Subject: Powered leg exoskeleton for our walking trials

Hello,

We are a rehabilitation research group at a university hospital. We need a wearable powered leg exoskeleton that lets people with paraplegia stand up, walk with a walker and sit down again while we study gait control. Hip, knee and ankle must be powered on both legs. We will build 20 a year for our own trials, each for one person measured beforehand.

Wearers weigh up to 80 kg and stay in their own wheelchair to put it on. Its side guards touch their hips, so nothing can sit beside the pelvis or behind the back. Overall width is limited to 500 mm with the legs parallel. Our first wearer measures 330 mm from hip to knee, 380 mm from knee to ankle and 118 mm from ankle to floor in 280 mm shoes. Others have lower legs up to 50 mm longer, which we want to set at fitting. Thigh lengths differ too. Their skin has no feeling, so nothing may rub or pinch. A helper must fasten each leg without tools.

We need 250 mm steps, 100° of knee bend, and 90°/s at hips and ankles and 150°/s at the knees. It should weigh no more than 13.6 kg with shoes. It must take 785 N standing, 450 N forward at each thigh and calf, and briefly 480 N down under the ball of the foot.

Our walker carries the 24 V battery, computer and motor drivers (4 A each, 12 A for seconds, 468 W in all). We want one plug to it. If the stop is pressed or the plug comes out, a standing wearer must not collapse, and a helper must then be able to lower them to a seat.

Use is indoors and dry. This is a premium product; cost comes after fit and safety. We have a prototype workshop, and suppliers for machining, casting, moulding, printing, sheet metal, gears, heat treatment, textiles and electronics. None of them lays up carbon.

# The design

## What the wheelchair and the legs ask for

The side guards decide the layout and the wearer's joints decide the axes. I take three load cases:

- **Standing:** 785 N goes through the wearer's own bones and the soles to the floor. The machine keeps the joints from folding.
- **Swinging a leg:** an 80 kg wearer's thigh, shank and foot weigh about 8, 3.7 and 1.2 kg.
- **Pushing on the limb:** 450 N at the calf, 150 mm below the knee, is 67 N m. 480 N at the ball, 125 mm ahead of the ankle, is 60 N m. These are the peak torques for knee and ankle.

## Where the machine can go

| Choice | Taken | Alternative | Why it loses |
|---|---|---|---|
| Upright | inner side of each leg | outer side, with a pelvic frame | two 49 mm uprights beside 400 mm hips make 498 mm before padding, and they sit where the guards are |
| Hip joint | arc slide centred on the wearer's hip | plain pivot between the thighs | see below |
| Knee drive | motor along the thigh, bevel gears | motor across the knee | the gear motor is 93 mm long behind its face; the frame has 46 mm |
| Holding after a stop | brakes on the knee and ankle motors | self-locking worm gears | the wearer could be lowered only by driving the motors |
| Lower-leg length | bolted slider | a new spar for each length | cannot be set at fitting |

A plain pivot would have to lie about 110 mm below the hip. With the thigh 25° forward, a cuff 165 mm down the thigh would then move from 55 to 80 mm from the pivot. That is 25 mm of rubbing on skin that cannot feel it. So each thigh hangs on a carriage that runs on a curved rail, and both rails share one plate under the crotch.

The hips travel 25° forward and 15° back. Nothing ties the hip unit to the trunk, so it turns with both thighs when the wearer sits. In return, the arms on the walker must keep the trunk upright. A 280 mm step with both feet flat needs 21° and 12.5°. The knees bend 120°. Metal stops lie 1.5° past each range, and rubber buffers standing 0.5 mm proud meet first.

## A hip that turns about a point in the body

Each hardened rail has a track in both edges and one in its face. Six needle rollers per carriage run in them. The four edge rollers take the side moment, which I estimate at 70 N m with the wearer on one leg. Their mid-planes are 35.8 mm apart, so each carries 70 / 0.0358 / 2 = 980 N, against a rating of 2.55 kN. The two face rollers take the leg's weight.

The motor stands upright in the thigh. Its 17-tooth pinion runs on face teeth cut in the rail, at 12:1. Bellows ahead of and behind each carriage keep fingers and clothing out.

## Six drives from one supply

Six 78 W motors make the 468 W. Each gives 0.124 N m at 6,000 rpm, and the gearing passes about 78%.

| Joint | Ratio | Asked | Rated / peak | Speed at 6,000 rpm |
|---|---|---|---|---|
| Hip | 30 × 12 = 360 | 32.7 N m, estimated | 34.8 / 54 N m | 100°/s |
| Knee | 90 × 32/12 = 240 | 22.6 N m, estimated | 23.2 / 67 N m | 150°/s |
| Ankle | 240 | 60 N m briefly | 23.2 / 60 N m | 150°/s |

The wearer's lower leg held level accounts for 9.81 × (3.7 × 0.165 + 1.2 × 0.46) = 11.4 N m of the knee's figure; the machine's own leg makes up the rest. The longest shank setting asks more than that and draws on the peak rating. The hip and knee ratings top the estimates by only 6% and 3%, so the motor currents have to be measured with a leg held out.

At the knee's peak the gear head gives about 26 N m and may bear 30. The bevel pinion has a needle bearing and a ball bearing of its own, so the motor shaft carries only torque. The wheel sits on a steel pivot shaft in two ball bearings. Knee and ankle use the same unit.

A 0.3 N m brake on each of these motors holds 0.3 × 240 = 72 N m at the joint. That is the whole 785 N acting 92 mm off the knee axis. The brakes close without current, and the stop loop is bridged in the plug, so pulling the plug also closes them. The walker needs a release button with a back-up battery that opens them while it is held.

## Frames behind thin covers

The 42 mm gear head sets the upright's thickness. It leaves 3.5 mm to the outer cover, so the thigh frame's skin is 3 mm there. Beside the arm that carries the knee, the motor's round side falls away and the skin grows to 5.5 mm.

The ankle unit's slider lies in a groove of the shank spar. Two M6 bolts set it from 380 to 440 mm in 10 mm steps. The thigh frame is milled to each wearer's length, because two motors fill it and leave no room for a slider.

Each cuff has three studs in a triangle, which fit one way round only. Their cones push a sprung slide aside, and it snaps behind their heads. A finger in the slide's hole frees the cuff.

The sole supports are 3 mm steel under the shoe, held on the inner side only. At the toe, 480 N × 57.5 mm on a section 30 × 3 mm gives 613 MPa, and more across the lower screw hole, so this steel has to be hardened.

## Making twenty a year

Twenty sets do not pay for moulds or dies. Most loaded pieces are milled from solid and the body-shaped ones are printed.

| Pieces | Material | Process | What it asks of the shape |
|---|---|---|---|
| Thigh frames, spars, sliders, joint cases and lids, carriages, foot brackets, latch bases, centre plate, stop blocks | aluminium 7075-T6 | milled, anodised | rounded pocket corners |
| Thigh plates | aluminium 7075-T6 | laser-cut, countersunk | flat, 3 mm |
| Hip housing, clamps, washers, knee spacers | aluminium 6061-T6 | milled or turned | light duty only |
| Rails, bevel gears, hip pinions, roller studs | 16MnCr5 | turned, milled or hobbed, then case-hardened; rail edges and journals ground | stock left on the ground faces |
| Pivot shafts | 42CrMo4 | turned, milled, ground | all diameters on one axis |
| Sole supports | 42CrMo4 | laser-cut, bent, then hardened | 6 mm inside bends |
| Cuff studs, centre posts; latch slides and springs | stainless 303; 304 | turned; cut and wound | |
| Covers | PC, 1.5 mm | formed over a tool, trimmed | 3° draft; four tools serve all twelve |
| Cuffs, heel bands, cable guide | PA12 | powder printing | cuffs follow the wearer's scan |
| Knee discs | phenolic laminate | turned | |
| Liners; bands and pull loop; treads and buffers | foam; webbing; NBR | cut from sheet or roll | flat blanks |
| Angle boards | FR4 | etched, placed | |

Gear motors, bearings, straps with ratchets, position scales, seals, plug and shoes are bought.

## Six cables and one plug

Each motor has one shielded cable that also serves its joint's sensor. All six meet in a locking round plug. The ankle's 8 mm cable loops behind the knee, and a spare turn in the shank draws in when the leg is set longer. The right leg's cables cross between the thighs and lie flat in a guide on that knee.

## Building and servicing it

1. Screw the rails to the centre plate, run the carriages on, and fit the hip motors and stop blocks.
2. Build the knee and ankle units aside, then each leg with its foot frame.
3. Hang the right leg on its carriage while the thigh is still open on its inner side, plug in the hip motor, and close the thigh with its plate and cover. Do the same on the left.
4. Fit the housing, latches, cuffs and shoes.

The hip plug is reached again by taking off the thigh's inner cover and plate.

## Check against the brief

- **Beside the pelvis and behind the back:** met; nothing is there. On the outer side the thigh cuffs begin about 95 mm down the thigh, so side guards that reach further forward are to be tested.
- **Width, 500 mm:** met; 431 mm over the thigh cuffs and about 450 mm over their buckles.
- **Lower leg, 380 to 430 mm:** met; 380 to 440 mm.
- **Ankle to floor, 118 mm:** missed by 6 mm. The axis is at 118 mm, but steel and tread lift the shoe by 3 + 3 mm, so all axes sit low. The foot brackets must grow by 6 mm.
- **Thigh length:** met from 330 mm upward by a frame, plate and cover trim for each wearer; a clearly longer thigh also needs longer cover tools, and a clearly shorter one has no room for the two motors. It cannot be changed at fitting. What is the shortest thigh you expect?
- **Step and knee bend:** met; 280 mm and 120°.
- **Speeds:** met up to rated torque, as long as the six motors together stay under the power cap below. The knee has no margin at 6,000 rpm.
- **Mass, 13.6 kg:** missed; estimated at 15.6 kg. Metal frames and gearing sized for the peak torques cost the difference. I see no cheap way to save 2 kg: can your trials accept this mass, plus what the release box and any hip brakes add?
- **785 N standing:** met on near-straight legs; the supports lie flat on their treads, and one heel's 40 × 80 mm flat sees 0.25 MPa. On bent legs the knees' 2 × 67 N m carry 785 N only 170 mm off their axes, and a seated wearer's hips lie 330 mm behind them. So standing up and sitting down need the arms too; their share has to be worked out and tested.
- **450 and 480 N:** missed at the calf, to be tested elsewhere. I estimate 220 MPa in the thigh frame and 280 MPa in the foot bracket. The toe supports are stressed harder still, at their lower screws. The hip drive alone cannot hold 450 N at the thigh: 225 mm below its axis that is 101 N m against a peak of 54, so the thigh would swing to its stop. You ask that the leg bears this push, not that the motor holds it, and the stop bears it: 101 N m at a radius of 131 mm is 770 N, or 77 MPa in the stop block's two M3 screws, which at class 8.8 yield in shear at about 370 MPa. At the calf, 480 mm below the hip, 450 N come to 216 N m, or 1,650 N at the stop. Less the push itself, 1,200 N fall on the two face rollers, 10° to each side of the carriage's middle: 1,200 / (2 × sin 10°) = 3.5 kN each, over their 2.55 kN rating. They must be larger or stand further apart; then they and the stops are to be tested under that.
- **Stop or lost plug:** to be tested after a stop, missed with the plug out. Knees and ankles lock, but the hips have no brake. After a stop they are only damped between their stops; with the plug out the walker cannot damp them, and the plug must go back in before the release button works. A box on the wearer's side of the plug must short all six motors when the plug is out, and carry a release button and battery of its own. If the hips still give way in mid-stride, they need brakes too, and a new place for them: behind the hip motor, the knee motor is in the way.
- **Rubbing, pinching and fastening without tools in the wheelchair:** to be tested, first on people who can feel, then on wearers, with their skin checked after each short session.
- **Supply, 24 V and 468 W through one plug:** met only with a power cap, which isn't in the model yet. Six motors at full power would draw more than 468 W, as their losses come on top, so the walker's computer must cap motors and brakes together at that figure. The four brakes take 4 × 24 × 0.3 = 29 W of it and leave 439 W for the motors; if the joints together ask for more, they run slower.
- **Cost:** not costed.

Three weak spots remain. The bevel flanks see an estimated 1,650 MPa at the knee's peak, so their life needs a test. The knee loop bends to an estimated 26 mm radius at full bend, but a moving 8 mm cable usually asks for 7.5 diameters, 60 mm: it needs a wider loop or a cable rated for this bend. The cable guide passes the other knee's washer with 6 mm to spare; how far the legs flex inward has to be worked out.

The model that follows has neither the release box nor hip brakes. Next:

1. Work out the release box: the contacts that short the six motors' 18 phase leads, a battery that can hold four brakes open at 29 W, and a place along the cables where it touches neither the wearer nor the wheelchair. It holds up the release.
2. Change the foot brackets, face rollers and knee loop as above. Test the thighs, calves and feet under 450 and 480 N, the thighs and calves also with the hips on their stops, and the bevel gears at the knee's peak. Then try the fit, stops and a pulled plug in mid-stride, first on people who can feel and stand unaided, then on wearers, always in a safety harness. These tests hold it up too.
3. Get your answers on mass and thigh length. The one on mass holds it up as well; the one on thigh length holds up only frames for thighs under 330 mm.

design.py (build123d, millimetres) builds the pieces and their assembly, and ends with product, the parts list, where each made piece names the folder of its shop programs. Part 1 of 4:

FILE: design.py
"""A powered walking orthosis with one upright on the inner side of each leg and six electric axes.

Leg pieces are drawn for the right leg: x forward, y up the link, z outward from the plane between the legs.
"""
from functools import cache
from math import acos, asin, atan, atan2, copysign, cos, degrees, hypot, pi, radians, sin, tan

from build123d import *


# Skeleton. Angles count from the plumb line, foot forward.
THIGH, SHANK, ANKLE_HEIGHT = 330, 380, 118
HIP_RANGE, KNEE_RANGE, ANKLE_RANGE = (-15, 25), (-120, 0), (-15, 35)
THIGH_ANGLE = {"right": 21, "left": -12.5}
SHANK_ANGLE = {"right": -2}
LEG_DROP = THIGH * cos(radians(THIGH_ANGLE["right"])) + SHANK * cos(radians(SHANK_ANGLE["right"]))
SHANK_ANGLE["left"] = -degrees(acos((LEG_DROP - THIGH * cos(radians(THIGH_ANGLE["left"]))) / SHANK))
INNER, MID, OUTER = 14, 35.5, 60  # an upright's frame: medial face, plane of the knee and ankle motors, lateral face
HIP_Z, SEAM_Z = 39, (INNER + OUTER) / 2  # the planes of the hip motor and of the covers' seam
LEAD_IN = 0.4
# Every axis ends on metal, this many degrees past its range; a rubber buffer in a rebate stands proud and meets first
OVERTRAVEL, BUFFER, BUFFER_PROUD = 1.5, (4, 5.5, 3), 0.5

# Screws and pins. Every screw goes in with medium-strength thread locker, one that suits polycarbonate at the covers
PITCH = {2: 0.4, 3: 0.5, 4: 0.7, 5: 0.8, 6: 1}
CLEAR = {2: 2.2, 3: 3.4, 4: 4.5, 5: 5.5, 6: 6.6}
CAP_HEAD = {2: 3.8, 3: 5.5, 5: 8.5, 6: 10}
DOWEL_SEAT, PIN_PLAY = 3.98, 0.02  # dowels are pressed in; the hip pinions' cross pins are set in retaining compound
DOWEL_HOLE, EAR_DOWEL_HOLE = 4.05, 4.03  # reamed in the piece that slides over them; the close pair of a joint case needs less room
BUTTON_HEAD, SUNK_HEAD = 1.9, 2.24  # head over thread, ISO 7380 and ISO 10642

# Hip housing, about the virtual hip axis
HOOD_TILT, HOOD_HALF, HOOD_WALL, HOOD_EDGE = 12, 38, 2, 4
HOOD_TOP, HOOD_STEP, HOOD_HEM = 76.5, (108, 121), 141
HOOD_NARROW, HOOD_WIDE = 40, 59.5
HOOD_ROOM = [(HOOD_TOP + HOOD_WALL, HOOD_NARROW - HOOD_WALL), (116, 45), (124, 56.5)]  # from radius, to depth
# Bellows close the slot below, ahead of and behind each carriage
BELLOWS_R, BELLOWS_Z, BELLOWS_PLEATS, BELLOWS_T, BELLOWS_END = (133, 140.5), (11.5, 55.5), 9, 0.2, 0.4

# Hip slide
# The hardened rail has a ground track in each edge and a milled one in its face, all greased. Two rollers run in each and bear on either wall:
# those in the edges take the leg's side moment and twist both ways, those in the face its weight.
PLATE_HALF, PLATE_R = 3, 140.5
ROLLER, ROLLER_SHIM = (7, 16, 7.8), (6, 12, 0.5)  # RSTO 5; DIN 988
STUD_HEAD, STUD_JOURNAL, STUD_SHANK, STUD_SEAT = (11, 1), ROLLER[2] + 0.2, (6, 8), 5.98
# The track's floor keeps the edge rollers' studs in; those of the face rollers have a circlip, in a counterbore of this diameter and floor
STUD_CIRCLIP_Z, STUD_CIRCLIP_ROOM = 6.25, (12, 6.1)
STUD_CIRCLIP_BACK, STUD_CIRCLIP_LUG, STUD_CIRCLIP_GAP, STUD_CIRCLIP_HOLE = 1.3, (2.4, 2.7), 1.5, 1.2  # DIN 471
RAIL_R, RAIL_HALF, RAIL_TOP, EDGE_TRACK, FACE_TRACK = (88.3, 132), 33, 26.5, ROLLER[1] + 0.06, ROLLER[1] + 0.12
EDGE_TRACK_R, EDGE_TRACK_Z, EDGE_ROLLER_ANGLE = (97.3, 122.5), 13.5, 8
FACE_TRACK_R, FACE_TRACK_FLOOR, FACE_ROLLER_ANGLE = 109.5, 9.5, 10
RAIL_SCREW_ANGLES, RAIL_DOWEL_ANGLES = (-30, -15, -2.5, 10, 25), (-20, 20)
SCALE_R, SCALE_WIDE, SCALE_T, SCALE_HALF = 94, 8, 1.2, 26
CARRIAGE_MID, CARRIAGE_HALF, CARRIAGE_TOP, CARRIAGE_JAWS = 5.5, 13.75, 80, (87.5, 132.3)
CARRIAGE_LOW, CARRIAGE_PAD, CARRIAGE_DECK = 4.5, 28.2, 37.5
BRIDGE_R, BRIDGE_Z = 117, (30.2, 41)
CARRIAGE_FOOT, HIP_FACE, HIP_MOTOR_TILT = 133.5, 142, 1.5
CARRIAGE_BOLTS, CARRIAGE_DOWEL = [(28, 46.5), (39, 46.5)], (34.5, 25)  # x, z on the foot
READER_NOSE, READER_FLANGE, READER_SCREWS, READER_SEAT = (12, 8), 26, [(-10, 0), (10, 0)], 33.5
READER_WAY, READER_WAY_D = (19.5, 35.6), 5  # x, z of its lead's hole through bridge and foot
STOP_R, STOP_SIZE, STOP_TOP = 131.3, (18, 8.4), 11
STOP_HOLES, HOOD_SCREW_Z, HIP_BUFFER_R = [(-4.6, 4.2), (4.6, 4.2)], 6.5, 135

# Hip gearing: a spur pinion on the rail's face teeth
PRESSURE = radians(20)
HIP_MODULE, HIP_TEETH, HIP_RATIO, HIP_BACKLASH = 1.25, 17, 12, 0.12
SECTOR_R, SECTOR_GAPS = (125, RAIL_R[1]), 35
SECTOR_GAP_ANGLES = [(k - SECTOR_GAPS // 2) * 360 / HIP_TEETH / HIP_RATIO for k in range(SECTOR_GAPS)]
SECTOR_GAP_RADII = SECTOR_R[0] - 0.2, sum(SECTOR_R) / 2, SECTOR_R[1] + 0.2
SECTOR_TOP = HIP_Z - HIP_MODULE * (HIP_TEETH / 2 - 1)
HIP_PINION_Z, PINION_HUB = (-18, -9, -2.5), 16  # tip, end of the teeth, end of the hub, from the motor's face

# Gear motors: flange and half its hole spacing; diameter and length of pilot, head, what follows it and shaft
# The socket: width, reach from the axis, from and to behind the head. The key is DIN 6885, 4 x 4 x 16.
HIP_MOTOR = dict(flange=33, holes=13, screw=3, pilot=(25, 2), head=(30, 33), rear=[(30, 44), (22, 8)], socket=(15, 22, 1, 13), shaft=(8, 16),
                 pin=(3, -5.8))
LEG_MOTOR = dict(flange=43, holes=17.7, screw=4, pilot=(37, 3), head=(42, 50), rear=[(42, 28), (28, 15)], socket=(15, 27.5, 0, 10), shaft=(12, 19),
                 key=(4, 16, -9.5), recess=31)
MOTOR_FLANGE_T, KEY_PROUD = 3, 1.5

# Knee and ankle unit: y points at the motor
# The bevel pair is ball-milled, which rounds its roots; it is lapped together after hardening and runs in EP grease.
KNEE_MOTOR_TILT, ANKLE_MOTOR_TILT = -22, 10
BEVEL_MODULE, BEVEL_TEETH, BEVEL_FACE, BEVEL_SHIFT, BEVEL_BACKLASH = 2, (12, 32), 11, 0.33, (0.1, 0.15)
BEVEL_CONE, BEVEL_RATIO = BEVEL_MODULE * hypot(*BEVEL_TEETH) / 2, BEVEL_TEETH[1] / BEVEL_TEETH[0]
# The pinion runs in two bearings of its own and takes only torque from the gear motor, whose pilot clamps the ball bearing.
NEEDLE_BEARING, NEEDLE_BEARING_Y, NEEDLE, NEEDLES = (25, 32, 12), 34.5, 2.5, 26  # HK 2512 in an R6 seat, on a ground h5 journal
NEEDLE_SEAT, PINION_BEARING_Y, PINION_ROOM = NEEDLE_BEARING[1] - 0.04, 48, (29.6, 20.6)
PINION_NECK, PINION_BORE_END, PINION_END, KEYWAY = (20, 34.2), 38, 59.8, (7.8, 42)
WHEEL_BACK, WHEEL_HUB, WHEEL_PILOT = 17.6, 24, (19.9, 37)
CASE_R, CASE_Z, CEILING, CHAMBER_D, WHEEL_ROOM = 35, (17, 53.3), 42.5, 60.6, (65.6, 26.5)
NECK_HALF, NECK_FACE, NECK_ROOT, NECK_SPREAD, LID_END = LEG_MOTOR["flange"] / 2, 60, 25, 30, 39.4
EAR_X, EAR_Y, EAR_Z, DOWEL_DEPTH = (22.2, 35.5), (22, 66), (24.5, 34.5), 7.5
EAR_SCREWS, EAR_DOWELS = [(29, 30), (29, 44.5), (29, 59)], [(31.5, 37.25), (31.5, 51.75)]
LID_SCREWS = [(-17, 34), (17, 34), (0, -36.5)]
NECK_SCREW, SPAR_SCREW = (10, 44), (25.3, 72.3)
MAIN_BEARING, MAIN_BEARING_Z, MAIN_JOURNAL = (20, 37, 9), 42, 20.01  # 6904-2RS, on pivot shaft and pinion: a ground k5 journal, an H7 seat
TAIL_BEARING, TAIL_BEARING_Z, TAIL_BOSS = (17, 35, 8), 15.4, 21  # 16003, a push fit
SHAFT_END, SHAFT_BORE, SHAFT_HEX, HEX_PLAY, SHAFT_SEAT, FLANGE_Z = 15.6, 11, 18, 0.06, 43, (53.8, 59.4)
CIRCLIPS = {6: (5.7, 0.8, 0.7), 17: (16.2, 1.1, 1), 20: (19, 1.3, 1.2)}  # DIN 471: the groove's diameter and width, the ring's thickness
CIRCLIP_Z, PINION_CIRCLIP_Y = TAIL_BEARING_Z + TAIL_BEARING[2], PINION_BEARING_Y + MAIN_BEARING[2]
SHIM, SHIM_Z = (17, 24, 0.3), CIRCLIP_Z + CIRCLIPS[17][2]  # DIN 988
HUB_CIRCLE, HUB_DOWEL_R, HUB_R, LUG_R, HUB_Z, NECK_BUFFER_R = 30, 16, 24.5, 34.5, (54, 63), 27.5
HUB_DOWEL_POSITION = 0.02  # of the dowel holes to the spigot, in the shaft's flange and in the link
SEAL, SEAL_GROOVE = (38, 1.5), (2.2, 0.7)
MAGNET, MAGNET_Z = (WHEEL_HUB, 30, 4), 32
POST_D, POST_FOOT, POST_RELIEF, TOMMY_HOLE = 10, 27, (3.8, 1.5), (3, 8)
BOARD_T, BOARD_SEAT, BOARD_THREAD = 1.6, 41, 6
LEAD_HOLE, LEAD_Z, LEAD_SEAL = 6.5, 37.5, (7.4, 3.5)  # the hole passes the lead's plug; its seal's free diameter and length
ANGLE_BOARD_R, ANGLE_BOARD_END, ANGLE_BOARD_SCREWS, HALL_R = (15.5, 29.5), 4, [(-22.5, -12), (22.5, -12)], 18.5

# Covers. Outlines are x, y and corner radius, from the knee. A skin is the form tool's outline, a trim is what the router leaves.
SKIN_T, SKIN_EDGE, SKIN_DRAFT, SKIN_PLAY = 1.5, 3, 3, 0.5
THIGH_SKIN = [(-31, 206, 6), (-21, 147, 150), (-17, 104, 80), (-3, 64, 12), (-6, 52, 10), (-46, 34, 10), (-46, -48, 10), (60, -48, 10),
              (64, 24, 60), (77, 76, 40), (80, 120, 200), (76, 160, 120), (60, 206, 6)]
THIGH_TRIM = [(-50, 215), (-50, 58), (1.5, 62, 4), (-4, 42, 20), (-38, 17, 40), (-33, -41, 34), (24, -35, 50), (60, 12, 60), (64, 40, 3), (95, 40),
              (95, 215)]
THIGH_TOP = 142.5  # from the hip axis
JOGGLE_AT, JOGGLE_R, JOGGLE = (-10, -42), (96, 101), 3.5
SHANK_SKIN = [(-29, 45, 6), (-45, -138, 90), (-21, -212, 4), (-39, -226, 30), (-49, -239, 8), (-48, -455, 6),
              (39, -455, 6), (38, -255, 900), (42, -160, 900), (52, -35, 900), (57, 45, 6)]
SHANK_SEAM = [(-40, -205), (-20, -212, 3), (-6, -260, 200), (5, -320, 200), (9, -375, 200), (9, -434)]
SHANK_TOP, SEAM_GAP = [(70, 21), (45, 21, 4), (20, 0), (-18, -18), (-19, -42, 3), (-60, -63)], 0.2
SHANK_HEM = {"inner": [(50, -439)], "outer": [(9, -372), (50, -372)]}
ANKLE_HEM = (-60, -423)
THIGH_COVER_SCREWS, SHANK_COVER_SCREWS = [(11.5, 69), (1, 172)], [(-7, -51), (-10, -80)]
CUP_WASHER, PIVOT_WASHER, KNEE_DISC = (11, 2.6, 1.6), (18, 2.5), (71, 2.5)
CUP_RECESS, COVER_HOLE, PIVOT_HOLE, SEAM_NOTCH = 8, 5.5, 7, 8.2
CLIP_AT, SHANK_CLIP_AT = (47, 78), (-21, -105)  # the shank's clip sits well down in the cover, so that the knee loop bends wide
CLIP_REACH, CLIP_R, CLIP_T, CLIP_BAND, CLIP_WIDE, CLIP_WASHER = 12, 5.2, 2.6, 1.2, 10, (4.3, 9, 0.8)
SLEEVE, SLEEVE_X = (8, 10, 26), 15  # shrunk over the end of the knee loop's braid
# A clamp squeezes the hip and knee cables onto the frame where they enter the thigh; x and y as in the knee unit
CLAMP_X, CLAMP_Y, CLAMP_LONG, CLAMP_HIGH, CLAMP_SLOT, CLAMP_SCREWS = (22.5, 41.5), 80, 16, 16, (36, 8, 13.4), [(27, -3.8), (27, 3.8)]
CLAMP_LANES = {"knee": 3.4, "hip": 10.1}
# A guide keeps the right leg's cables flat on the medial side of its knee, clear of the other leg; two go in by a notch in the cover
GUIDE_LANES, GUIDE_WIDE, GUIDE_WALL, GUIDE_SEAT, GUIDE_TILT = {"ankle": 9, "knee": -8.5, "hip": -16.5}, 12, 1.5, 6.6, -25
GUIDE_COVER, GUIDE_NOTCH = ("right", "inner", "thigh"), ((59, 19), 36)

# Frames under the covers
FRAME_SKIN, LATCH_SKIN, SPAR_RIB = 3, 5, 4
BOSS_D, BOSS_HOLE = 8, 9  # latches and clips stand on bosses that pass through the covers
THIGH_FRONT = [(66.1, 51, 4), (72.6, 77, 30), (75.5, 120, 150), (72, 158, 80)]
THIGH_REAR = [(-17, 147, 100), (-13, 104, 60)]
LEDGE_X, LEDGE_T = 10.5, 5.5  # the thigh frame's skin is thicker toward its arm, from this far ahead of the knee motor's axis
THIGH_PLATE_SCREWS = [(31, 175), (54, 177), (-16.7, 172), (2, 86)]
STANDOFF = (7, 30, 8)  # across flats, length, male thread
# The ankle unit's slider lies in a groove of the shank spar; two bolts through its row of holes set the length.
SPAR_FACE, SPAR_END, SPAR_FRONT = INNER - SKIN_PLAY + STANDOFF[1], -308.7, 34
SLIDER_X, SLIDER_Z, SLIDER_TOP, SLIDER_PITCH, SLIDER_STEPS, SLIDER_BOLT_Y = (16.5, 31), (EAR_Z[1], 51), -193, 10, 6, (-300, -260)

# Cuff latch
# Three studs in a triangle go in one way round only; their cones push the slide aside, and it snaps behind their heads.
LATCH_BASE, LATCH_T, LATCH_TRAVEL, LATCH_FUNNEL = (44, -38, 38.5), 6, 3, 1.2
LATCH_SCREWS, LATCH_STUDS = [(x, y) for x in (-12.5, 12.5) for y in (-26, 20)], [(0, 26), (-12, -10), (12, -10)]
LATCH_STUD, STUD_NECK, STUD_FLANGE, STUD_GRIP = 10, 6, (16, 2), 8.5
STUD_CONE, STUD_CONE_ANGLE, STUD_TIP, STUD_ROOM = (-0.8, -6), 20, -7, (11, 7.5)
SLIDE, SLIDE_TAB, SLIDE_T, SLIDE_CATCH, LATCH_LUG, LATCH_SPRING = (39, -38, 32.5), (16, -76), 2.5, 2.1, (10, 15), (4, 22)
LANE_DEPTH, FINGER_HOLE = SLIDE_T + 0.3, (9, -68.5)
LATCH_WIRE, CUFF_PLAY, STUD_GROOVE = 0.6, 0.2, (-0.05, LANE_DEPTH + 0.2)

# Cuffs: a U of one section, leaning forward at its lower end, trimmed to side outlines
CUFF_T, CUFF_ROOT_T, LINER_T = 5, 11, 3  # the wall thickens toward the latch
THIGH_CUFF_TOP, THIGH_CUFF_HEM = [(110, 279), (55, 257, 150), (1, 226, 35)], [(60, 84, 150), (110, 70)]
CUFFS = {
    "thigh": dict(seat=OUTER + SKIN_T, latch=(28, 147), centre=(15, 165), radius=74, lean=4.4, flare=8, pivot=(9, 164), inner_pivot=25,
                  droop={"right": 0, "left": 7},
                  outer=[*THIGH_CUFF_TOP, (-3, 165, 200), (8, 102, 25), *THIGH_CUFF_HEM],
                  inner=[*THIGH_CUFF_TOP, (-1, 186, 10), (-26, 176, 10), (-26, 150, 10), (2, 140, 10), (5, 103, 15), *THIGH_CUFF_HEM],
                  window=[(110, 194), (52, 200, 8), (54, 143, 8), (110, 117)],
                  liner=dict(half=60, window=44, inner=[(46, -11, 10)], outer=[(46, -11, 10)])),
    "calf": dict(seat=OUTER + SKIN_PLAY + SKIN_T, latch=(2, -109), centre=(1, -101), radius=54, lean=4, flare=0, pivot=(-10, -96),
                 inner_pivot=36, droop={"right": 40, "left": 45},
                 outer=[(75, -22), (12, -36, 60), (-15, -51, 25), (-22, -105, 150), (-16, -151, 32), (19, -163, 60), (75, -177)],
                 inner=[(75, -22), (-3, -40, 80), (-48, -60, 32), (-49, -115, 60), (-34, -150, 25), (19, -163, 60), (75, -177)],
                 window=[(75, -61), (27, -76, 5), (28, -125, 5), (75, -139)],
                 liner=dict(half=56, window=37, inner=[(44, -32, 20), (18, -46, 20)], outer=[(46, -12, 15), (18, -21, 20)])),
}
BAND_WIDE, BAND_AT, BAND_WRAP, WEBBING_T = 20, 41, 120, 1.5
LOOP_AT, LOOP_TWIST, LOOP_BACK, LOOP_LEG, LOOP_SPREAD, LOOP_BEND = (59, 46), 40, 16, 42, 14, 3
LOOP_COVER = "right", "outer", "thigh"
LOOP_SPACER, LOOP_THREAD = (4.3, 8, 5), 8  # the loop is screwed to the frame, through the cover
BINDING_HEAD, BINDING_LONG = (16, 2.7), 6
# T-nuts: diameter and length by thread; the straps turn on the barrels
TEE_FLANGE, TEE_BARREL = {4: (12, 2.5), 5: (14, 1)}, {4: (5.5, 2.5), 5: (6.5, 6)}

# Foot frame, from the floor under the ankle. The sole supports are bent soft, then hardened and tempered.
TREAD_T, SUPPORT_T, SUPPORT_BEND, STRAP_T = 3, 3, 6, 2.5
SUPPORT_INNER = HUB_Z[0] - SUPPORT_T
HEEL_PIVOT, HEEL_SCREW, TOE_PIVOT, TOE_SCREW, INSTEP_PIVOT = (-32, 24), (-44, 17), (119, 26), (127, 17), (34, 72)
SUPPORTS = {"heel": dict(x=(-63, -23), outer=149, ear=[(-63, 17, 4), (-27, 44, 12), (-16, 27, 8)], holes=[HEEL_PIVOT, HEEL_SCREW], tread=(-63, -23)),
            "toe": dict(x=(110, 140), outer=168, ear=[(108, 36, 10), (129, 36, 9)], holes=[TOE_PIVOT, TOE_SCREW], tread=(102, 142))}
BRACKET = [(-24, 110), (-26, 53, 10), (-58, 20, 4), (-56, 12, 2), (-19, 12, 4), (12, 34, 40), (66, 25, 200), (110, 15, 20), (116, 12, 4),
           (135, 12, 2), (130, 35, 10), (75, 56, 100), (45, 71, 10), (35, 86, 7), (24, 74, 6), (22, 57, 3.2), (14, 59, 3.2), (20, 110)]
BRACKET_WINDOWS = [[(20, 46, 2.2), (41, 62, 2.2), (61, 48, 2.2), (49, 38, 2.2)], [(57, 38, 2.2), (69, 51, 2.2), (108, 33, 3.2), (103, 25, 2.2)]]
# Within this outline the bracket is thicker toward the shoe; it keeps clear of the ankle cover, the heel band and the straps' tongues
TOE_ARM_T, TOE_ARM = 10, [(-35, 60), (5, 62, 50), (19, 65), (39, 61.5, 10), (49, 76), (116, 46), (109.5, 29, 10), (109.5, 8), (15, 8)]
HEEL_BAND = [(-22, 13, 3), (-22, 31, 6), (-58, 50, 30), (-69, 66, 30), (-73, 86), (-95, 86), (-95, 50), (-72, 39, 30), (-51, 12, 5)]
HEEL_BACK, HEEL_CORNER = [(5, -88), (90, -79)], 33

# Binding straps. A pad's rows: along the strap, outward, and its two edges; the first rows lie under the ratchet.
PAD_T, LADDER_WIDE, LADDER_FLAT, LADDER_PITCH, TONGUE_WIDE, RATCHET_BASE = 7, 22, 20, 3.5, 17, 1.5
INSTEP_LEAN, TOE_LEAN = 33, 21
# How far a pad bows out against the right leg's, and how far its ladder is swung aside
STRAP_BOW, LADDER_SWING = {("left", "thigh"): 1.03, ("left", "calf"): 0.75}, {("left", "instep"): -5, ("left", "toe"): 7}
STRAPS = {
    "thigh": dict(screw=5, ladder={"right": 122, "left": 150}, lean=8, ratchet=15, tongue=34,
                  pad=[(13, 209.5, -16, 16), (24, 209, -28, 28), (48, 206, -34, 34), (78, 200, -32, 32), (106, 175, -27, 27), (116, 141, -26, 26),
                       (107, 105, -28, 28), (84, 78, -32, 32), (60, 71.5, -30, 30), (43, 71, -17, 17)]),
    "calf": dict(screw=5, ladder={"right": 114, "left": 127}, lean=8, ratchet=18, tongue=44,
                 pad=[(26, 169, -13, 13), (37, 168, -24, 24), (55, 165.5, -30, 30), (76, 160, -29, 29), (92, 141, -24, 24), (98, 119, -22, 22),
                      (96, 95, -23, 23), (88, 77, -26, 26), (76, 72, -25, 25), (62, 71.5, -14, 14)]),
    "instep": dict(screw=4, ladder={"right": 177, "left": 168}, lean=3, ratchet=6, tongue=30,
                   pad=[(27, 135, -14, 14), (42, 135, -26, 27), (68, 133.5, -34, 37), (100, 132, -33, 34), (126, 122, -27, 28), (134, 103, -22, 27),
                        (128, 82, -12, 34), (118, 70, -2, 40), (106, 67, 6, 43), (93, 66.5, 15, 39)]),
    "toe": dict(screw=4, ladder={"right": 130, "left": 90}, lean=14, ratchet=-2, tongue=38,
                pad=[(15, 158, -11, 13), (26, 155.5, -22, 26), (42, 150, -27, 32), (56, 134, -27, 27), (62, 111, -24, 24), (58, 88, -25, 24),
                     (49, 72, -26, 25), (37, 67, -26, 25), (26, 66.5, -21, 21), (17, 66.5, -11, 11)]),
}

# Shoe: height, heel, toe, half widths at heel and ball, outward drift of the ball
SHOE_MID = 103
SHOE = [(6, -75, 195, 33, 47, 11), (20, -79, 198, 34, 49, 11), (34, -79, 196, 34, 46, 11), (46, -79, 185, 34, 41, 9), (57, -78, 163, 33, 36, 7),
        (68, -77, 134, 32, 32, 5), (80, -76, 103, 31, 29, 2), (96, -74, 72, 30, 27, 0), (114, -72, 49, 30, 26, -1), (140, -67, 20, 30, 26, -1)]
SHOE_SIDE = [(-90, 6), (150, 6, 150), (215, 20), (215, 134), (5, 134, 40), (-45, 123, 60), (-90, 111)]
LACES = [(72, 95), (84, 89), (96, 83), (108, 78)]
SOLE_GROOVE, SOLE_GROOVES = (3, 1.5), range(-68, 150, 9)
OVERLAY_T, OVERLAYS = 0.8, [[(146, 12), (215, 12), (215, 44), (176, 44, 30), (146, 28)],  # toe cap
                            [(-95, 12), (-48, 12), (-48, 55, 20), (-95, 100)]]  # heel counter

PLUG_AT, PLUG = (-98, 210), (34, 70, 102)  # diameter, height, top of the boot
BOOT_BORE, COLLAR_BORE, COLLAR_DEPTH = 13.5, 23.2, 8

# Cable ways. The trunk and the crossing are given from the floor; the others as a frame of the leg and points in it.
LEADS = {"ankle": 8, "knee": 7, "hip": 7}
TRUNK = [(*PLUG_AT, PLUG[2] - COLLAR_DEPTH), (*PLUG_AT, PLUG[2] + 10), (-107, 211, 180), (-105, 212, 280), (-62, 206, 400), (-28, 164, 470)]
TRUNK_R, TRUNK_LANES = 7.5, {"left": {"ankle": 240, "knee": 300, "hip": 0}, "right": {"ankle": 180, "knee": 120, "hip": 60}}
CROSSING = {
    "ankle": [(5, 96, 508), (27, 39, 525), (52, 8, 524), (84, -4, 528), (112, -5, 549)],
    "knee": [(10, 96, 501), (23, 35, 517), (50, 4, 517), (84, -4, 520), (113, -5, 533)],
    "hip": [(12, 94, 494), (32, 38, 515), (54, 11, 514), (86, -3, 512), (113, -5, 525)],
}
ROUND_THE_FRONT = {
    "right": {"ankle": [(59, 35, 5), (79, 28, 21), (84, 35, 50), (72, 57, 65)],
              "knee": [(41, 22, 5.5), (52, 21.5, 12), (59.5, 26.5, 21.5), (61, 37, 29.5)],
              "hip": [(43.5, 12, 5), (58, 16, 9.5), (64.5, 28, 17), (60.5, 45.5, 24)]},
    "left": {"ankle": [(76, 73, 111), (73, 70, 80)],
             "knee": [(48, 36, 130), (60.5, 8, 55), (59.5, 29.5, 32.5)],
             "hip": [(48, 24, 124), (61, -3, 58), (60.5, 13.5, 31), (59, 36.5, 23.5)]},
}
KNEE_LOOP = {"right": [(-18, 73, 70), (-46, 69, 60), (-61, 46, 34), (-50, 2, 16)],
             "left": [(-15, 74, 65), (-42, 72, 58), (-62, 45, 39), (-50, 1, 21)]}
SHANK_CLIP_LANE = [(SHANK_CLIP_AT[0] - CLIP_REACH, SHANK_CLIP_AT[1] + way * CLIP_WIDE / 2, SPAR_FACE - CLIP_R) for way in (1, -1)]
# One turn of the ankle's cable lies in the shank and draws in as the shank is set longer
SLACK_AT, SLACK_R, SLACK_Z, SLACK_PITCH = (1, -135), 33, 38, 12
SLACK_TURN = [(SLACK_AT[0] - SLACK_R * cos(k * pi / 4), SLACK_AT[1] - SLACK_R * sin(k * pi / 4), SLACK_Z - SLACK_PITCH * k / 8) for k in range(10)]
WAYS = {
    "ankle": [("shank", [(-33, -38, 21), (-30.5, -64, 30), *SHANK_CLIP_LANE, *SLACK_TURN, (-3, -183, 26), (5, -212, 30)]),
              ("ankle", [(29, 142, 32), (25, 120, 33)])],
    "knee": [("knee", [(34, 97.5, 31), (26, 110, 31)])],
    "hip": [("knee", [(34.5, 105, 23), (28, 124.5, 20.5), (20, 140.5, 20)]), ("thigh", [(62, 145, 22), (45, 152.5, 28.5), (28, 151, 35)])],
}
SENSOR_WAYS = [  # each to its motor's plug
    [("carriage", [(14, -97, READER_WAY[1]), *[(READER_WAY[0], y, READER_WAY[1]) for y in (-113, -122, -148)], (READER_WAY[0], -176, 41)])],
    [("knee", [(28, 0, LEAD_Z), (CASE_R, 0, LEAD_Z), (44.5, 7, 33), (41, 25, 20), (34, 45, 17), (28, 85, 17), (22, 110, 29)])],
    [("ankle", [(-28, 0, LEAD_Z), (-CASE_R, 0, LEAD_Z), (-43, 7, 36), (-37, 32, 30), (-26.5, 58, 24), (-20.5, 88, 18.5), (-19.5, 135, 16), (0, 148, 17),
                (16, 140, 21), (23, 120, 28)])],
]
SENSOR_LEAD = 2.5

ADD, CUT, KEEP = Mode.ADD, Mode.SUBTRACT, Mode.INTERSECT
CENTRE = [(0, 0)]


def polar(r, angle):
    """A point r from the origin, turned forward from straight down."""
    return r * sin(radians(angle)), -r * cos(radians(angle))


def moved(points, angle=0, to=(0, 0)):
    c, s = cos(radians(angle)), sin(radians(angle))
    return [(to[0] + x * c - y * s, to[1] + x * s + y * c, *rest) for x, y, *rest in points]


def at_knee(*points):
    return moved(points, KNEE_MOTOR_TILT)


def at_ankle(*points):
    return moved(points, ANKLE_MOTOR_TILT, (0, -SHANK))


def at_hip(*points):
    return moved(points, HIP_MOTOR_TILT, (0, THIGH))


def square(half):
    return [(x, y) for x in (-half, half) for y in (-half, half)]


HUB_SCREWS, HUB_DOWELS = [polar(HUB_CIRCLE / 2, 60 * k) for k in range(6)], [polar(HUB_DOWEL_R, a) for a in (-150, -30, 30, 150)]
RAIL_SCREWS, RAIL_DOWELS = ([polar(FACE_TRACK_R, a) for a in angles] for angles in (RAIL_SCREW_ANGLES, RAIL_DOWEL_ANGLES))
# Each roller's seat looks along its stud, into the carriage.
FACE_ROLLERS = [Plane((*polar(FACE_TRACK_R, CARRIAGE_MID + way * FACE_ROLLER_ANGLE), CARRIAGE_PAD)) for way in (1, -1)]
EDGE_ROLLERS = [Plane((*polar(r, angle), EDGE_TRACK_Z), z_dir=(*polar(out, angle), 0))
                for angle in (CARRIAGE_MID + EDGE_ROLLER_ANGLE, CARRIAGE_MID - EDGE_ROLLER_ANGLE) for r, out in zip(CARRIAGE_JAWS, (-1, 1))]
READER_AT = polar(SCALE_R, CARRIAGE_MID)
READER_SEATS = moved(READER_SCREWS, CARRIAGE_MID, READER_AT)
THIGH_BOSSES, SHANK_BOSSES = moved(LATCH_SCREWS, to=CUFFS["thigh"]["latch"]) + [CLIP_AT], moved(LATCH_SCREWS, to=CUFFS["calf"]["latch"])
CLAMP_SEATS = at_knee(*moved(CLAMP_SCREWS, to=(0, CLAMP_Y)))
GUIDE_AT, GUIDE_Z = at_knee(NECK_SCREW)[0], INNER - SKIN_T - JOGGLE
CLIP_LANE = CLIP_AT[1] - CLIP_REACH, OUTER + SKIN_T + CLIP_R
STANDOFFS = SHANK_COVER_SCREWS + at_ankle(SPAR_SCREW)
SLIDER_BOLTS = [(sum(SLIDER_X) / 2, y) for y in SLIDER_BOLT_Y]
# Stop faces, each at its buffer: x runs outward along it, and it looks along y or against it.
NECK_STOPS = [(Rot(0, 0, 90 + way * NECK_SPREAD) * Pos(NECK_BUFFER_R, 0), way) for way in (1, -1)]
CARRIAGE_STOPS = [(Rot(0, 0, HOOD_TILT + way * (HOOD_HALF - OVERTRAVEL) - end - HIP_MOTOR_TILT - 90)
                   * Pos(HIP_BUFFER_R, -way * (HOOD_WALL + STOP_SIZE[1])), way) for way, end in zip((-1, 1), HIP_RANGE)]
# Each stop block's y points along the slide, away from the housing's end wall.
STOP_SEATS = [Rot(0, 0, way * HOOD_HALF) * Pos(-way * HOOD_WALL, -STOP_R) * Rot(0, 0, way * 90) for way in (1, -1)]


# Sketches and features

def outline(points):
    """A face through corners (x, y) or (x, y, radius)."""
    corners, edges = [], []
    for before, here, after in zip(points[-1:] + points[:-1], points, points[1:] + points[:1]):
        p = Vector(*here[:2])
        a, b = (Vector(*before[:2]) - p).normalized(), (Vector(*after[:2]) - p).normalized()
        if len(here) == 2:
            corners.append([p])
            continue
        half, r = acos(a.dot(b)) / 2, here[2]
        corners.append([p + a * (r / tan(half)), p + (a + b).normalized() * (r / sin(half) - r), p + b * (r / tan(half))])
    for corner, following in zip(corners, corners[1:] + corners[:1]):
        if len(corner) == 3:
            edges.append(Edge.make_three_point_arc(*corner))
        edges.append(Edge.make_line(corner[-1], following[0]))
    face = Face(Wire(edges))
    return face if face.normal_at().Z > 0 else outline(points[::-1])


def wedge(start, end, inset=0, reach=200):
    """All between two directions from the origin, its two sides moved in by inset."""
    apex = polar(inset / sin(radians(end - start) / 2), (start + end) / 2)
    rim = [polar(1.5 * reach, start + (end - start) * k / 4) for k in (1, 2, 3)]
    return outline([apex, *moved([(inset, -reach)], start), *rim, *moved([(-inset, -reach)], end)])


def arc_band(r0, r1, half, inset=0, corner=0):
    with BuildSketch() as band:
        Circle(r1)
        Circle(r0, mode=CUT)
        add(wedge(-half, half, inset), mode=KEEP)
        if corner:
            fillet(band.vertices(), corner)
    return band.sketch


def oblong(x0, x1, y0, y1, *radius):
    return outline([(x0, y0, *radius), (x1, y0, *radius), (x1, y1, *radius), (x0, y1, *radius)])


def nearest(shapes, points):
    return [min(shapes, key=lambda v: hypot(v.X - p[0], v.Y - p[1])) for p in points]


def slab(sketch, z0, z1, mode=ADD):
    extrude(Pos(0, 0, z0) * sketch, amount=z1 - z0, dir=(0, 0, 1), mode=mode)


def bosses(points, d, z0, z1, mode=ADD):
    with Locations(*[(x, y, (z0 + z1) / 2) for x, y in points]):
        Cylinder(d / 2, abs(z1 - z0), mode=mode)


def holes(points, d, z0=-200, z1=200):
    bosses(points, d, z0, z1, CUT)


def countersinks(points, d, z, way=1, depth=None):
    """90 degree cones, d across at z, in a face that looks along way."""
    depth = depth or d / 2 - 1
    with Locations(*[Plane((x, y, z - way * depth / 2), z_dir=(0, 0, way)) for x, y in points]):
        Cone(d / 2 - depth, d / 2, depth, mode=CUT)


def seat(d, mouth, floor, points=CENTRE):
    """A bore with a lead-in at its mouth."""
    holes(points, d, mouth, floor)
    countersinks(points, d + 2 * LEAD_IN, mouth, copysign(1, mouth - floor), LEAD_IN)


def cross_holes(mouths, along, d, depth, mode=CUT):
    with Locations(*[Plane(mouth, z_dir=along) for mouth in mouths]):
        Cylinder(d / 2, depth, align=(Align.CENTER, Align.CENTER, Align.MIN), mode=mode)


def cross_seat(d, mouth, floor, z=MID):
    """A bore along y, with a lead-in at its mouth."""
    bore = outline([(0, floor), (d / 2, floor), (d / 2, mouth - copysign(LEAD_IN, mouth - floor)), (d / 2 + LEAD_IN, mouth), (0, mouth)])
    revolve(Pos(0, 0, z) * bore, Axis((0, 0, z), (0, 1, 0)), mode=CUT)


def turned(profile, mode=ADD):
    """Revolves corners (r, z) about z."""
    revolve(Plane.XZ * outline(profile), Axis.Z, mode=mode)


def groove(d, z0, z1):
    turned([(d / 2, z0), (d, z0), (d, z1), (d / 2, z1)], CUT)


def swept(profile, half):
    """Revolves corners (r, z) about z, by half to each side of straight down."""
    revolve(Rot(0, 0, -90 - half) * (Plane.XZ * outline(profile)), Axis.Z, 2 * half)


def buffer_rebates(stops, z0, z1):
    for face, way in stops:
        slab(face * oblong(-2 * BUFFER[0], BUFFER[0] / 2 + 1.2, way * (BUFFER_PROUD - BUFFER[2]), way * BUFFER[2], 1.1), z0, z1, CUT)


def left_hand(piece):
    with BuildPart() as left:
        add(piece.mirror(Plane.XY))
    return left.part


def involute(angle):
    return tan(angle) - angle


def tooth_gap(module, teeth, shift, backlash, dedendum):
    """One flank of an involute gap, from root to past the tip: x from the gap's middle, y from the pitch circle."""
    pitch = module * teeth / 2
    base, root, top = pitch * cos(PRESSURE), pitch - module * (dedendum - shift), pitch + module * (1.1 + shift)
    half = (pi * module / 2 - 2 * shift * module * tan(PRESSURE) + backlash) / 2 / pitch - involute(PRESSURE)
    start = max(base, root)
    radii = [root] * (root < base) + [start + (top - start) * k for k in (0, 0.12, 0.35, 0.65, 1)]
    angles = [half + involute(acos(min(base / r, 1))) for r in radii]
    return [(r * sin(a), r * cos(a) - pitch) for r, a in zip(radii, angles)]


def gap_face(flank):
    edges = [Edge.make_line(flank[k], (-flank[k][0], flank[k][1])) for k in (0,)]
    for way in (1, -1):
        points = [Vector(way * x, y) for x, y in flank]
        edges += [Edge.make_spline(points[-5:]), Edge.make_line(points[-1], (0, flank[-1][1] + 1))]
        if len(points) > 5:
            edges.append(Edge.make_line(*points[:2]))
    return Face(Wire(edges))


# Hip unit

def hood_screw_seats():
    """Planes on the housing's end walls, looking out."""
    return [place * Plane((0, -HOOD_WALL, HOOD_SCREW_Z), z_dir=(0, -1, 0)).location for place in STOP_SEATS]


def make_hip_housing(hollow=True):
    with BuildPart() as housing:
        swept([(HOOD_TOP, 0), (HOOD_TOP, HOOD_NARROW, 5), (HOOD_STEP[0], HOOD_NARROW, 6), (HOOD_STEP[1], HOOD_WIDE, 7), (HOOD_HEM, HOOD_WIDE),
               (HOOD_HEM, 0)], HOOD_HALF)
        ends = [f for f in housing.faces().filter_by(GeomType.PLANE) if abs(f.normal_at().Z) < 0.1]
        fillet([e for f in ends for e in f.edges() if e.center().Z > 1 and hypot(e.center().X, e.center().Y) < HOOD_HEM - 1], HOOD_EDGE)
        for radius, depth in HOOD_ROOM * hollow:
            slab(arc_band(radius, HOOD_HEM + 20, HOOD_HALF, HOOD_WALL, 5.5), 0, depth, CUT)
        for place in map(Plane, hood_screw_seats() * hollow):
            cross_holes([place.origin], -place.z_dir, CLEAR[3], HOOD_WALL)
    return housing.part


def both_faces(points):
    return points + [(-x, y) for x, y in points]


def make_centre_plate():
    with BuildPart() as plate:
        slab(arc_band(HOOD_TOP + HOOD_WALL + 0.2, PLATE_R, HOOD_HALF, HOOD_WALL + 0.2, 5.5), -PLATE_HALF, PLATE_HALF)
        holes(both_faces(RAIL_SCREWS), 5)
        holes(RAIL_DOWELS, DOWEL_SEAT)
        holes([tuple((place * Pos(hole)).position)[:2] for place in STOP_SEATS for hole in STOP_HOLES], CLEAR[3])
    return plate.part


def edge_track(outer, stock=0):
    """Corners (r, z) of the track in one edge of the rail, from its lower lip to its upper."""
    lip, floor, half = RAIL_R[outer], EDGE_TRACK_R[outer] + (stock if outer else -stock), EDGE_TRACK / 2 - stock
    return [(lip, EDGE_TRACK_Z - half), (floor, EDGE_TRACK_Z - half), (floor, EDGE_TRACK_Z + half), (lip, EDGE_TRACK_Z + half)]


def face_track():
    """Corners (r, z) of the track in the rail's face, from its outer wall to its inner."""
    outer, inner = FACE_TRACK_R + FACE_TRACK / 2, FACE_TRACK_R - FACE_TRACK / 2
    return [(outer, RAIL_TOP), (outer, FACE_TRACK_FLOOR), (inner, FACE_TRACK_FLOOR), (inner, RAIL_TOP)]


def face_gap(r):
    """Half widths of a face tooth gap at its root and top, r from the hip axis: there the pinion rolls on a rack of its own pressure angle."""
    rolls = r / HIP_RATIO
    angle = acos(HIP_MODULE * HIP_TEETH / 2 * cos(PRESSURE) / rolls)
    half = rolls * (pi / 2 / HIP_TEETH + involute(PRESSURE) - involute(angle)) + HIP_BACKLASH / 2
    return [(half + (z - HIP_Z + rolls) * tan(angle), z) for z in (SECTOR_TOP - 2.25 * HIP_MODULE, SECTOR_TOP + 0.1)]


def make_arc_rail(stock=0, teeth=True):
    with BuildPart() as rail:
        swept([(RAIL_R[0], PLATE_HALF), (RAIL_R[1], PLATE_HALF), *edge_track(True, stock), (SECTOR_R[1], SECTOR_TOP), (SECTOR_R[0], SECTOR_TOP),
               (SECTOR_R[0], RAIL_TOP), *face_track(), (RAIL_R[0], RAIL_TOP), *edge_track(False, stock)[::-1]], RAIL_HALF)
        holes(RAIL_SCREWS, CLEAR[5])
        holes(RAIL_DOWELS, DOWEL_HOLE)
        if teeth:
            gap = loft([Plane.XZ.offset(r) * outline(face_gap(r) + [(-x, z) for x, z in face_gap(r)[::-1]]) for r in SECTOR_GAP_RADII],
                       mode=Mode.PRIVATE)
            add([Rot(0, 0, angle) * gap for angle in SECTOR_GAP_ANGLES], mode=CUT)
    return rail.part


def hip_pinion_profile():
    bore, top, hub, (tip, shoulder, end) = HIP_MOTOR["shaft"][0] / 2, HIP_MODULE * (HIP_TEETH / 2 + 1), PINION_HUB / 2, HIP_PINION_Z
    return [(bore, tip), (top, tip), (top, shoulder), (hub, shoulder), (hub, end), (bore + LEAD_IN, end), (bore, end - LEAD_IN)]


def make_hip_pinion():
    pin, pin_z = HIP_MOTOR["pin"]
    gap = Pos(0, HIP_MODULE * HIP_TEETH / 2) * gap_face(tooth_gap(HIP_MODULE, HIP_TEETH, 0, 0, 1.25))
    with BuildPart() as pinion:
        turned(hip_pinion_profile())
        with BuildSketch() as gaps:
            add([Rot(0, 0, (k + 0.5) * 360 / HIP_TEETH) * gap for k in range(HIP_TEETH)])
        slab(gaps.sketch, *HIP_PINION_Z[:2], CUT)
        cross_holes([(-PINION_HUB / 2, 0, pin_z)], (1, 0, 0), pin, PINION_HUB)
    return pinion.part


def jaw(r):
    """All between the hip axis and two flats, r from it and square to the edge rollers' studs."""
    corner = r / cos(radians(EDGE_ROLLER_ANGLE))
    rear, middle, front = (polar(corner, CARRIAGE_MID + k * EDGE_ROLLER_ANGLE) for k in (-2, 0, 2))
    return outline([(0, 0), rear, (*middle, 45), front])


@cache
def make_right_carriage():
    """It reaches round both edges of the rail: a cheek above, and below the foot that carries the motor and the thigh."""
    x, y, (way_x, way_z) = READER_FLANGE / 2 + 0.6, READER_NOSE[1] / 2 + 0.6, READER_WAY
    reader = Pos(READER_AT) * Rot(0, 0, CARRIAGE_MID)
    with BuildPart() as carriage:
        slab(oblong(-30, 60, -HIP_FACE, 0), CARRIAGE_LOW, BRIDGE_Z[1])
        slab(oblong(-30, 60, -HIP_FACE, -CARRIAGE_FOOT), BRIDGE_Z[1], HIP_Z + HIP_MOTOR["flange"] / 2)
        slab(wedge(CARRIAGE_MID - CARRIAGE_HALF, CARRIAGE_MID + CARRIAGE_HALF), 0, OUTER, KEEP)
        holes(CENTRE, 2 * CARRIAGE_TOP)
        holes(CENTRE, 2 * BRIDGE_R, CARRIAGE_DECK, OUTER)
        slab(jaw(CARRIAGE_JAWS[1]) - jaw(CARRIAGE_JAWS[0]), 0, CARRIAGE_PAD, CUT)
        slab(jaw(CARRIAGE_JAWS[1]) - jaw(SECTOR_R[0] - 1.5), 0, BRIDGE_Z[0], CUT)
        slab(arc_band(HOOD_HEM, 200, 30), 0, INNER + FRAME_SKIN, CUT)  # clears the medial cover
        for face, way in CARRIAGE_STOPS:  # the foot's ends pass over the stop blocks
            slab(face * oblong(-10, 20, 0, way * 20), 0, STOP_TOP + 0.5, CUT)
        buffer_rebates(CARRIAGE_STOPS, 0, STOP_TOP + 0.5)
        with BuildSketch() as recess:  # for the read head and its lead
            add(reader * oblong(-x, x, -y, y, 2.6))
            add(outline([(way_x - 10, -SCALE_R), (way_x - 3, -BRIDGE_R - 2, 2.6), (way_x + 3, -BRIDGE_R - 2, 2.6), (way_x + 1, -SCALE_R)]))
        slab(recess.sketch, READER_SEAT, OUTER, CUT)
        slab(reader * oblong(-READER_NOSE[0] / 2 - 0.2, READER_NOSE[0] / 2 + 0.2, 0.4 - y, y - 0.4, 3.2), 0, OUTER, CUT)
        holes(READER_SEATS, 2)
        cross_holes([(way_x, -HIP_FACE, way_z)], (0, 1, 0), READER_WAY_D, HIP_FACE - BRIDGE_R + 2)
        for place in FACE_ROLLERS + EDGE_ROLLERS:
            cross_holes([place.origin], place.z_dir, STUD_SEAT, 20)
        holes([(place.origin.X, place.origin.Y) for place in FACE_ROLLERS], STUD_CIRCLIP_ROOM[0], CARRIAGE_PAD + STUD_CIRCLIP_ROOM[1], OUTER)
        cross_seat(HIP_MOTOR["pilot"][0], -HIP_FACE, 0.6 - HIP_FACE - HIP_PINION_Z[0], HIP_Z)
        cross_holes([(x, -HIP_FACE, HIP_Z + z) for x, z in square(HIP_MOTOR["holes"])], (0, 1, 0), 3, HIP_FACE - RAIL_R[1] + 1)
        cross_holes([(x, -HIP_FACE, z) for x, z in CARRIAGE_BOLTS], (0, 1, 0), CLEAR[6], HIP_FACE - CARRIAGE_FOOT)
        cross_holes([(CARRIAGE_DOWEL[0], -HIP_FACE, CARRIAGE_DOWEL[1])], (0, 1, 0), 4, 6.5)
    return carriage.part


def make_left_carriage():
    return left_hand(make_right_carriage())


def roller_stud_profile(stock=0):
    """The needles run on its journal, between its head and a shim; its shank is pressed into the carriage."""
    r, shank, (head, high), long = ROLLER[0] / 2 + stock, STUD_SHANK[0] / 2 + stock, STUD_HEAD, STUD_SHANK[1]
    shoulder = -ROLLER_SHIM[2]
    under = shoulder - STUD_JOURNAL
    return [(0, under - high), (head / 2, under - high), (head / 2, under), (r, under), (r, shoulder), (shank, shoulder), (shank, long - 0.5),
            (STUD_SHANK[0] / 2 - LEAD_IN, long), (0, long)]


def make_roller_stud():
    with BuildPart() as stud:
        turned(roller_stud_profile())
        groove(*circlip_groove(STUD_SHANK[0], STUD_CIRCLIP_Z))
    return stud.part


def make_stop_block():
    half = STOP_SIZE[0] / 2
    with BuildPart() as block:
        slab(oblong(-half, half, 0, STOP_SIZE[1]), PLATE_HALF, STOP_TOP)
        holes(STOP_HOLES[:1], CLEAR[3])
        countersinks(STOP_HOLES[:1], 3 * SUNK_HEAD, STOP_TOP)
        holes(STOP_HOLES[1:], 3)
        cross_holes([(0, 0, HOOD_SCREW_Z)], (0, 1, 0), 3, STOP_SIZE[1])
    return block.part


def flat_pad(wide, long, thick):
    with BuildPart() as pad:
        slab(oblong(-wide / 2, wide / 2, -long / 2, long / 2, 1), 0, thick)
    return pad.part


def make_buffer():
    return flat_pad(*BUFFER)


# Knee and ankle unit

def case_plan(end):
    with BuildSketch() as plan:
        Circle(CASE_R)
        add(oblong(-NECK_HALF, NECK_HALF, 0, end))
        add(outline([(-15, -29), (0, -43.5, 6), (15, -29)]))
        fillet(nearest(plan.vertices(), both_faces([(NECK_HALF, 27.5), (10, -33.5)])), 5.5)
    return plan.sketch

@cache
def make_right_joint_case():
    with BuildPart() as case:
        slab(case_plan(NECK_FACE), *CASE_Z)
        slab(outline([(0, 0), polar(CASE_R - 0.1, 102), (EAR_X[1], EAR_Y[0], 10), (EAR_X[1], EAR_Y[1], 6), (EAR_X[0] + 4, EAR_Y[1], 3),
                      (EAR_X[0] + 1.5, NECK_FACE, 2.6), (0, NECK_FACE)]), *EAR_Z)
        slab(oblong(-NECK_HALF, NECK_HALF, LID_END + 0.3, NECK_FACE), INNER, CASE_Z[0])
        bosses([NECK_SCREW], BOSS_D, INNER - SKIN_PLAY, INNER)
        with BuildSketch() as stop:  # its two slanted sides stop the link's lugs
            add(oblong(-NECK_HALF, NECK_HALF, 0, NECK_FACE))
            add(wedge(180 - NECK_SPREAD, 180 + NECK_SPREAD), mode=KEEP)
            Circle(NECK_ROOT, mode=CUT)
        slab(stop.sketch, CASE_Z[1], OUTER)
        buffer_rebates(NECK_STOPS, CASE_Z[1], OUTER)
        cross_seat(MAIN_BEARING[1], NECK_FACE, PINION_BEARING_Y)
        cross_seat(NEEDLE_SEAT, PINION_BEARING_Y, NEEDLE_BEARING_Y)
        cross_holes([(0, NECK_FACE, MID)], (0, -1, 0), PINION_ROOM[0], NECK_FACE - PINION_ROOM[1])
        seat(WHEEL_ROOM[0], CASE_Z[0], WHEEL_ROOM[1])
        holes(CENTRE, CHAMBER_D, CASE_Z[0], BOARD_SEAT)
        with BuildSketch() as ceiling:  # two lands hold the angle board off it
            Circle(CHAMBER_D / 2)
            for x, y in ANGLE_BOARD_SCREWS:
                add(Rot(0, 0, degrees(atan2(y, x))) * oblong(hypot(x, y) - 2.6, 40, -2.6, 2.6, 2.5), mode=CUT)
            fillet([v for v in ceiling.vertices() if v.Y < -1 and hypot(v.X, v.Y) > CHAMBER_D / 2 - 0.1], 3.2)
        slab(ceiling.sketch, BOARD_SEAT, CEILING, CUT)
        seat(MAIN_BEARING[1], CEILING, MAIN_BEARING_Z + MAIN_BEARING[2])
        holes(CENTRE, MAIN_BEARING[1] - 2.4)
        r, (wide, deep) = sum(SEAL) / 2, SEAL_GROOVE
        turned([(r - wide / 2, CASE_Z[1] - deep), (r + wide / 2, CASE_Z[1] - deep), (r + wide / 2, CASE_Z[1]), (r - wide / 2, CASE_Z[1])], CUT)
        cross_holes([(x, NECK_FACE, MID + z) for x, z in square(LEG_MOTOR["holes"])], (0, -1, 0), LEG_MOTOR["screw"], 10.5)
        cross_holes([(CASE_R, 0, LEAD_Z)], (-1, 0, 0), LEAD_HOLE, 2 * CASE_R)  # the angle board's lead leaves forward at the knee, rearward at the ankle
        holes(LID_SCREWS, 3, CASE_Z[0], CASE_Z[0] + 7.5)
        holes([NECK_SCREW], 4, 0, INNER + 5.6)
        holes(ANGLE_BOARD_SCREWS, 2, BOARD_SEAT, BOARD_SEAT + BOARD_THREAD)
        holes(EAR_SCREWS, CLEAR[6])
        holes(EAR_DOWELS, DOWEL_SEAT, EAR_Z[1] - DOWEL_DEPTH, EAR_Z[1])
    return case.part


def make_left_joint_case():
    return left_hand(make_right_joint_case())


def make_case_lid():
    with BuildPart() as lid:
        slab(case_plan(LID_END), INNER, CASE_Z[0])
        bosses(CENTRE, WHEEL_ROOM[0] - 0.06, CASE_Z[0], CASE_Z[0] + 1.5)
        holes(CENTRE, WHEEL_ROOM[0] - 4, CASE_Z[0], OUTER)
        bosses(CENTRE, TAIL_BEARING[1] + 3, INNER - SKIN_PLAY, TAIL_BOSS)
        seat(TAIL_BEARING[1], TAIL_BOSS, TAIL_BEARING_Z)
        holes(CENTRE, TAIL_BEARING[1] - 3.5, SHAFT_END - 0.5, TAIL_BEARING_Z)
        bosses(CENTRE, POST_D, INNER, POST_FOOT)
        holes(CENTRE, 5)
        holes(LID_SCREWS, CLEAR[3])
        countersinks(LID_SCREWS, 3 * SUNK_HEAD, INNER, -1)
    return lid.part


def pivot_shaft_profile():
    tail, main, bore, flange = TAIL_BEARING[0] / 2, MAIN_JOURNAL / 2, SHAFT_BORE / 2, SHAFT_SEAT / 2 - 0.02
    pilot, step, shoulder = WHEEL_PILOT[0] / 2 - 0.01, SHIM_Z + SHIM[2], MAIN_BEARING_Z + MAIN_BEARING[2]
    return [(bore, SHAFT_END), (tail - 0.3, SHAFT_END), (tail, SHAFT_END + 0.3), (tail, step), (pilot - 0.5, step), (pilot, step + 0.5),
            (pilot, MAIN_BEARING_Z), (main, MAIN_BEARING_Z + 0.5), (main, shoulder), (main + 1.7, shoulder),
            (main + 1.7, FLANGE_Z[0]), (flange, FLANGE_Z[0]), (flange, FLANGE_Z[1] - LEAD_IN), (flange - LEAD_IN, FLANGE_Z[1]), (bore, FLANGE_Z[1])]


def hexagon(flats):
    return outline([polar(flats / 2 / cos(pi / 6), 30 + 60 * k) for k in range(6)])


def circlip_groove(shaft, start):
    """Its diameter and its two ends, for a ring that begins at start."""
    d, wide, thick = CIRCLIPS[shaft]
    return d, start - (wide - thick) / 2, start + (wide + thick) / 2


def make_pivot_shaft():
    """The wheel is centred on a ground pilot and driven by the hexagon; retaining compound fills the play of both."""
    with BuildPart() as shaft:
        turned(pivot_shaft_profile())
        groove(*circlip_groove(TAIL_BEARING[0], CIRCLIP_Z))
        slab(hexagon(30) - hexagon(SHAFT_HEX - HEX_PLAY), SHIM_Z, WHEEL_PILOT[1] + 0.3, CUT)
        holes(HUB_SCREWS, 4, *FLANGE_Z)
        holes(HUB_DOWELS, DOWEL_SEAT, *FLANGE_Z)
    return shaft.part


def bevel(wheel):
    """Teeth, pitch angle, profile shift and the gap's flank on the back cone, for the wheel or its pinion."""
    teeth = BEVEL_TEETH[wheel]
    angle, shift = atan(teeth / BEVEL_TEETH[not wheel]), -BEVEL_SHIFT if wheel else BEVEL_SHIFT
    return teeth, angle, shift, tooth_gap(BEVEL_MODULE, teeth / cos(angle), shift, BEVEL_BACKLASH[wheel], 1.3)


def on_cone(wheel, height, toe=False):
    """r and distance from the apex of a point that stands height (in modules) over the pitch cone at the heel, or of its like at the toe."""
    _, angle, shift, _ = bevel(wheel)
    h, k = (height + shift) * BEVEL_MODULE, 1 - toe * BEVEL_FACE / BEVEL_CONE
    return k * (BEVEL_CONE * sin(angle) + h * cos(angle)), k * (BEVEL_CONE * cos(angle) - h * sin(angle))


def bevel_section(wheel, share):
    """Plane and flank of a gap that lies toward +y, at a share of the way from the apex, which is the origin, to the heel."""
    _, angle, _, flank = bevel(wheel)
    ray = Vector(0, sin(angle), cos(angle))
    return Plane(ray * (BEVEL_CONE * share), (1, 0, 0), ray), [(x * share, y * share) for x, y in flank]


def bevel_sections(wheel):
    """Both ends of a gap."""
    return [bevel_section(wheel, share) for share in ((0.99 if wheel else 0.94) - BEVEL_FACE / BEVEL_CONE, 1.02)]


def bevel_turns(wheel):
    """The wheel has a gap toward +y, the pinion a tooth."""
    return [(k + (not wheel) / 2) * 360 / BEVEL_TEETH[wheel] for k in range(BEVEL_TEETH[wheel])]


def bevel_gaps(wheel):
    gap = Solid.make_loft([(plane * gap_face(flank)).outer_wire() for plane, flank in bevel_sections(wheel)], ruled=True)
    return [Rot(0, 0, turn) * gap for turn in bevel_turns(wheel)]


def bevel_pinion_profile():
    bore, toe, heel = LEG_MOTOR["shaft"][0] / 2, on_cone(False, 1, True), on_cone(False, -1.4)
    neck, race, journal, shoulder = PINION_NECK[0] / 2, NEEDLE_BEARING[0] / 2, MAIN_JOURNAL / 2, PINION_BEARING_Y
    return [(0, toe[1]), toe, on_cone(False, 1), (neck, heel[1]), (neck, PINION_NECK[1]), (race, PINION_NECK[1]), (race, shoulder - 1),
            (race - 0.6, shoulder), (journal, shoulder), (journal, PINION_END - 0.3), (journal - 0.3, PINION_END), (bore + LEAD_IN, PINION_END),
            (bore, PINION_END - LEAD_IN), (bore, PINION_BORE_END), (0, PINION_BORE_END)]


def make_bevel_pinion():
    half = LEG_MOTOR["key"][0] / 2
    with BuildPart() as pinion:
        turned(bevel_pinion_profile())
        groove(*circlip_groove(MAIN_BEARING[0], PINION_CIRCLIP_Y))
        add(bevel_gaps(False), mode=CUT)
        slab(oblong(0, KEYWAY[0], -half, half), KEYWAY[1], PINION_END, CUT)
    return pinion.part
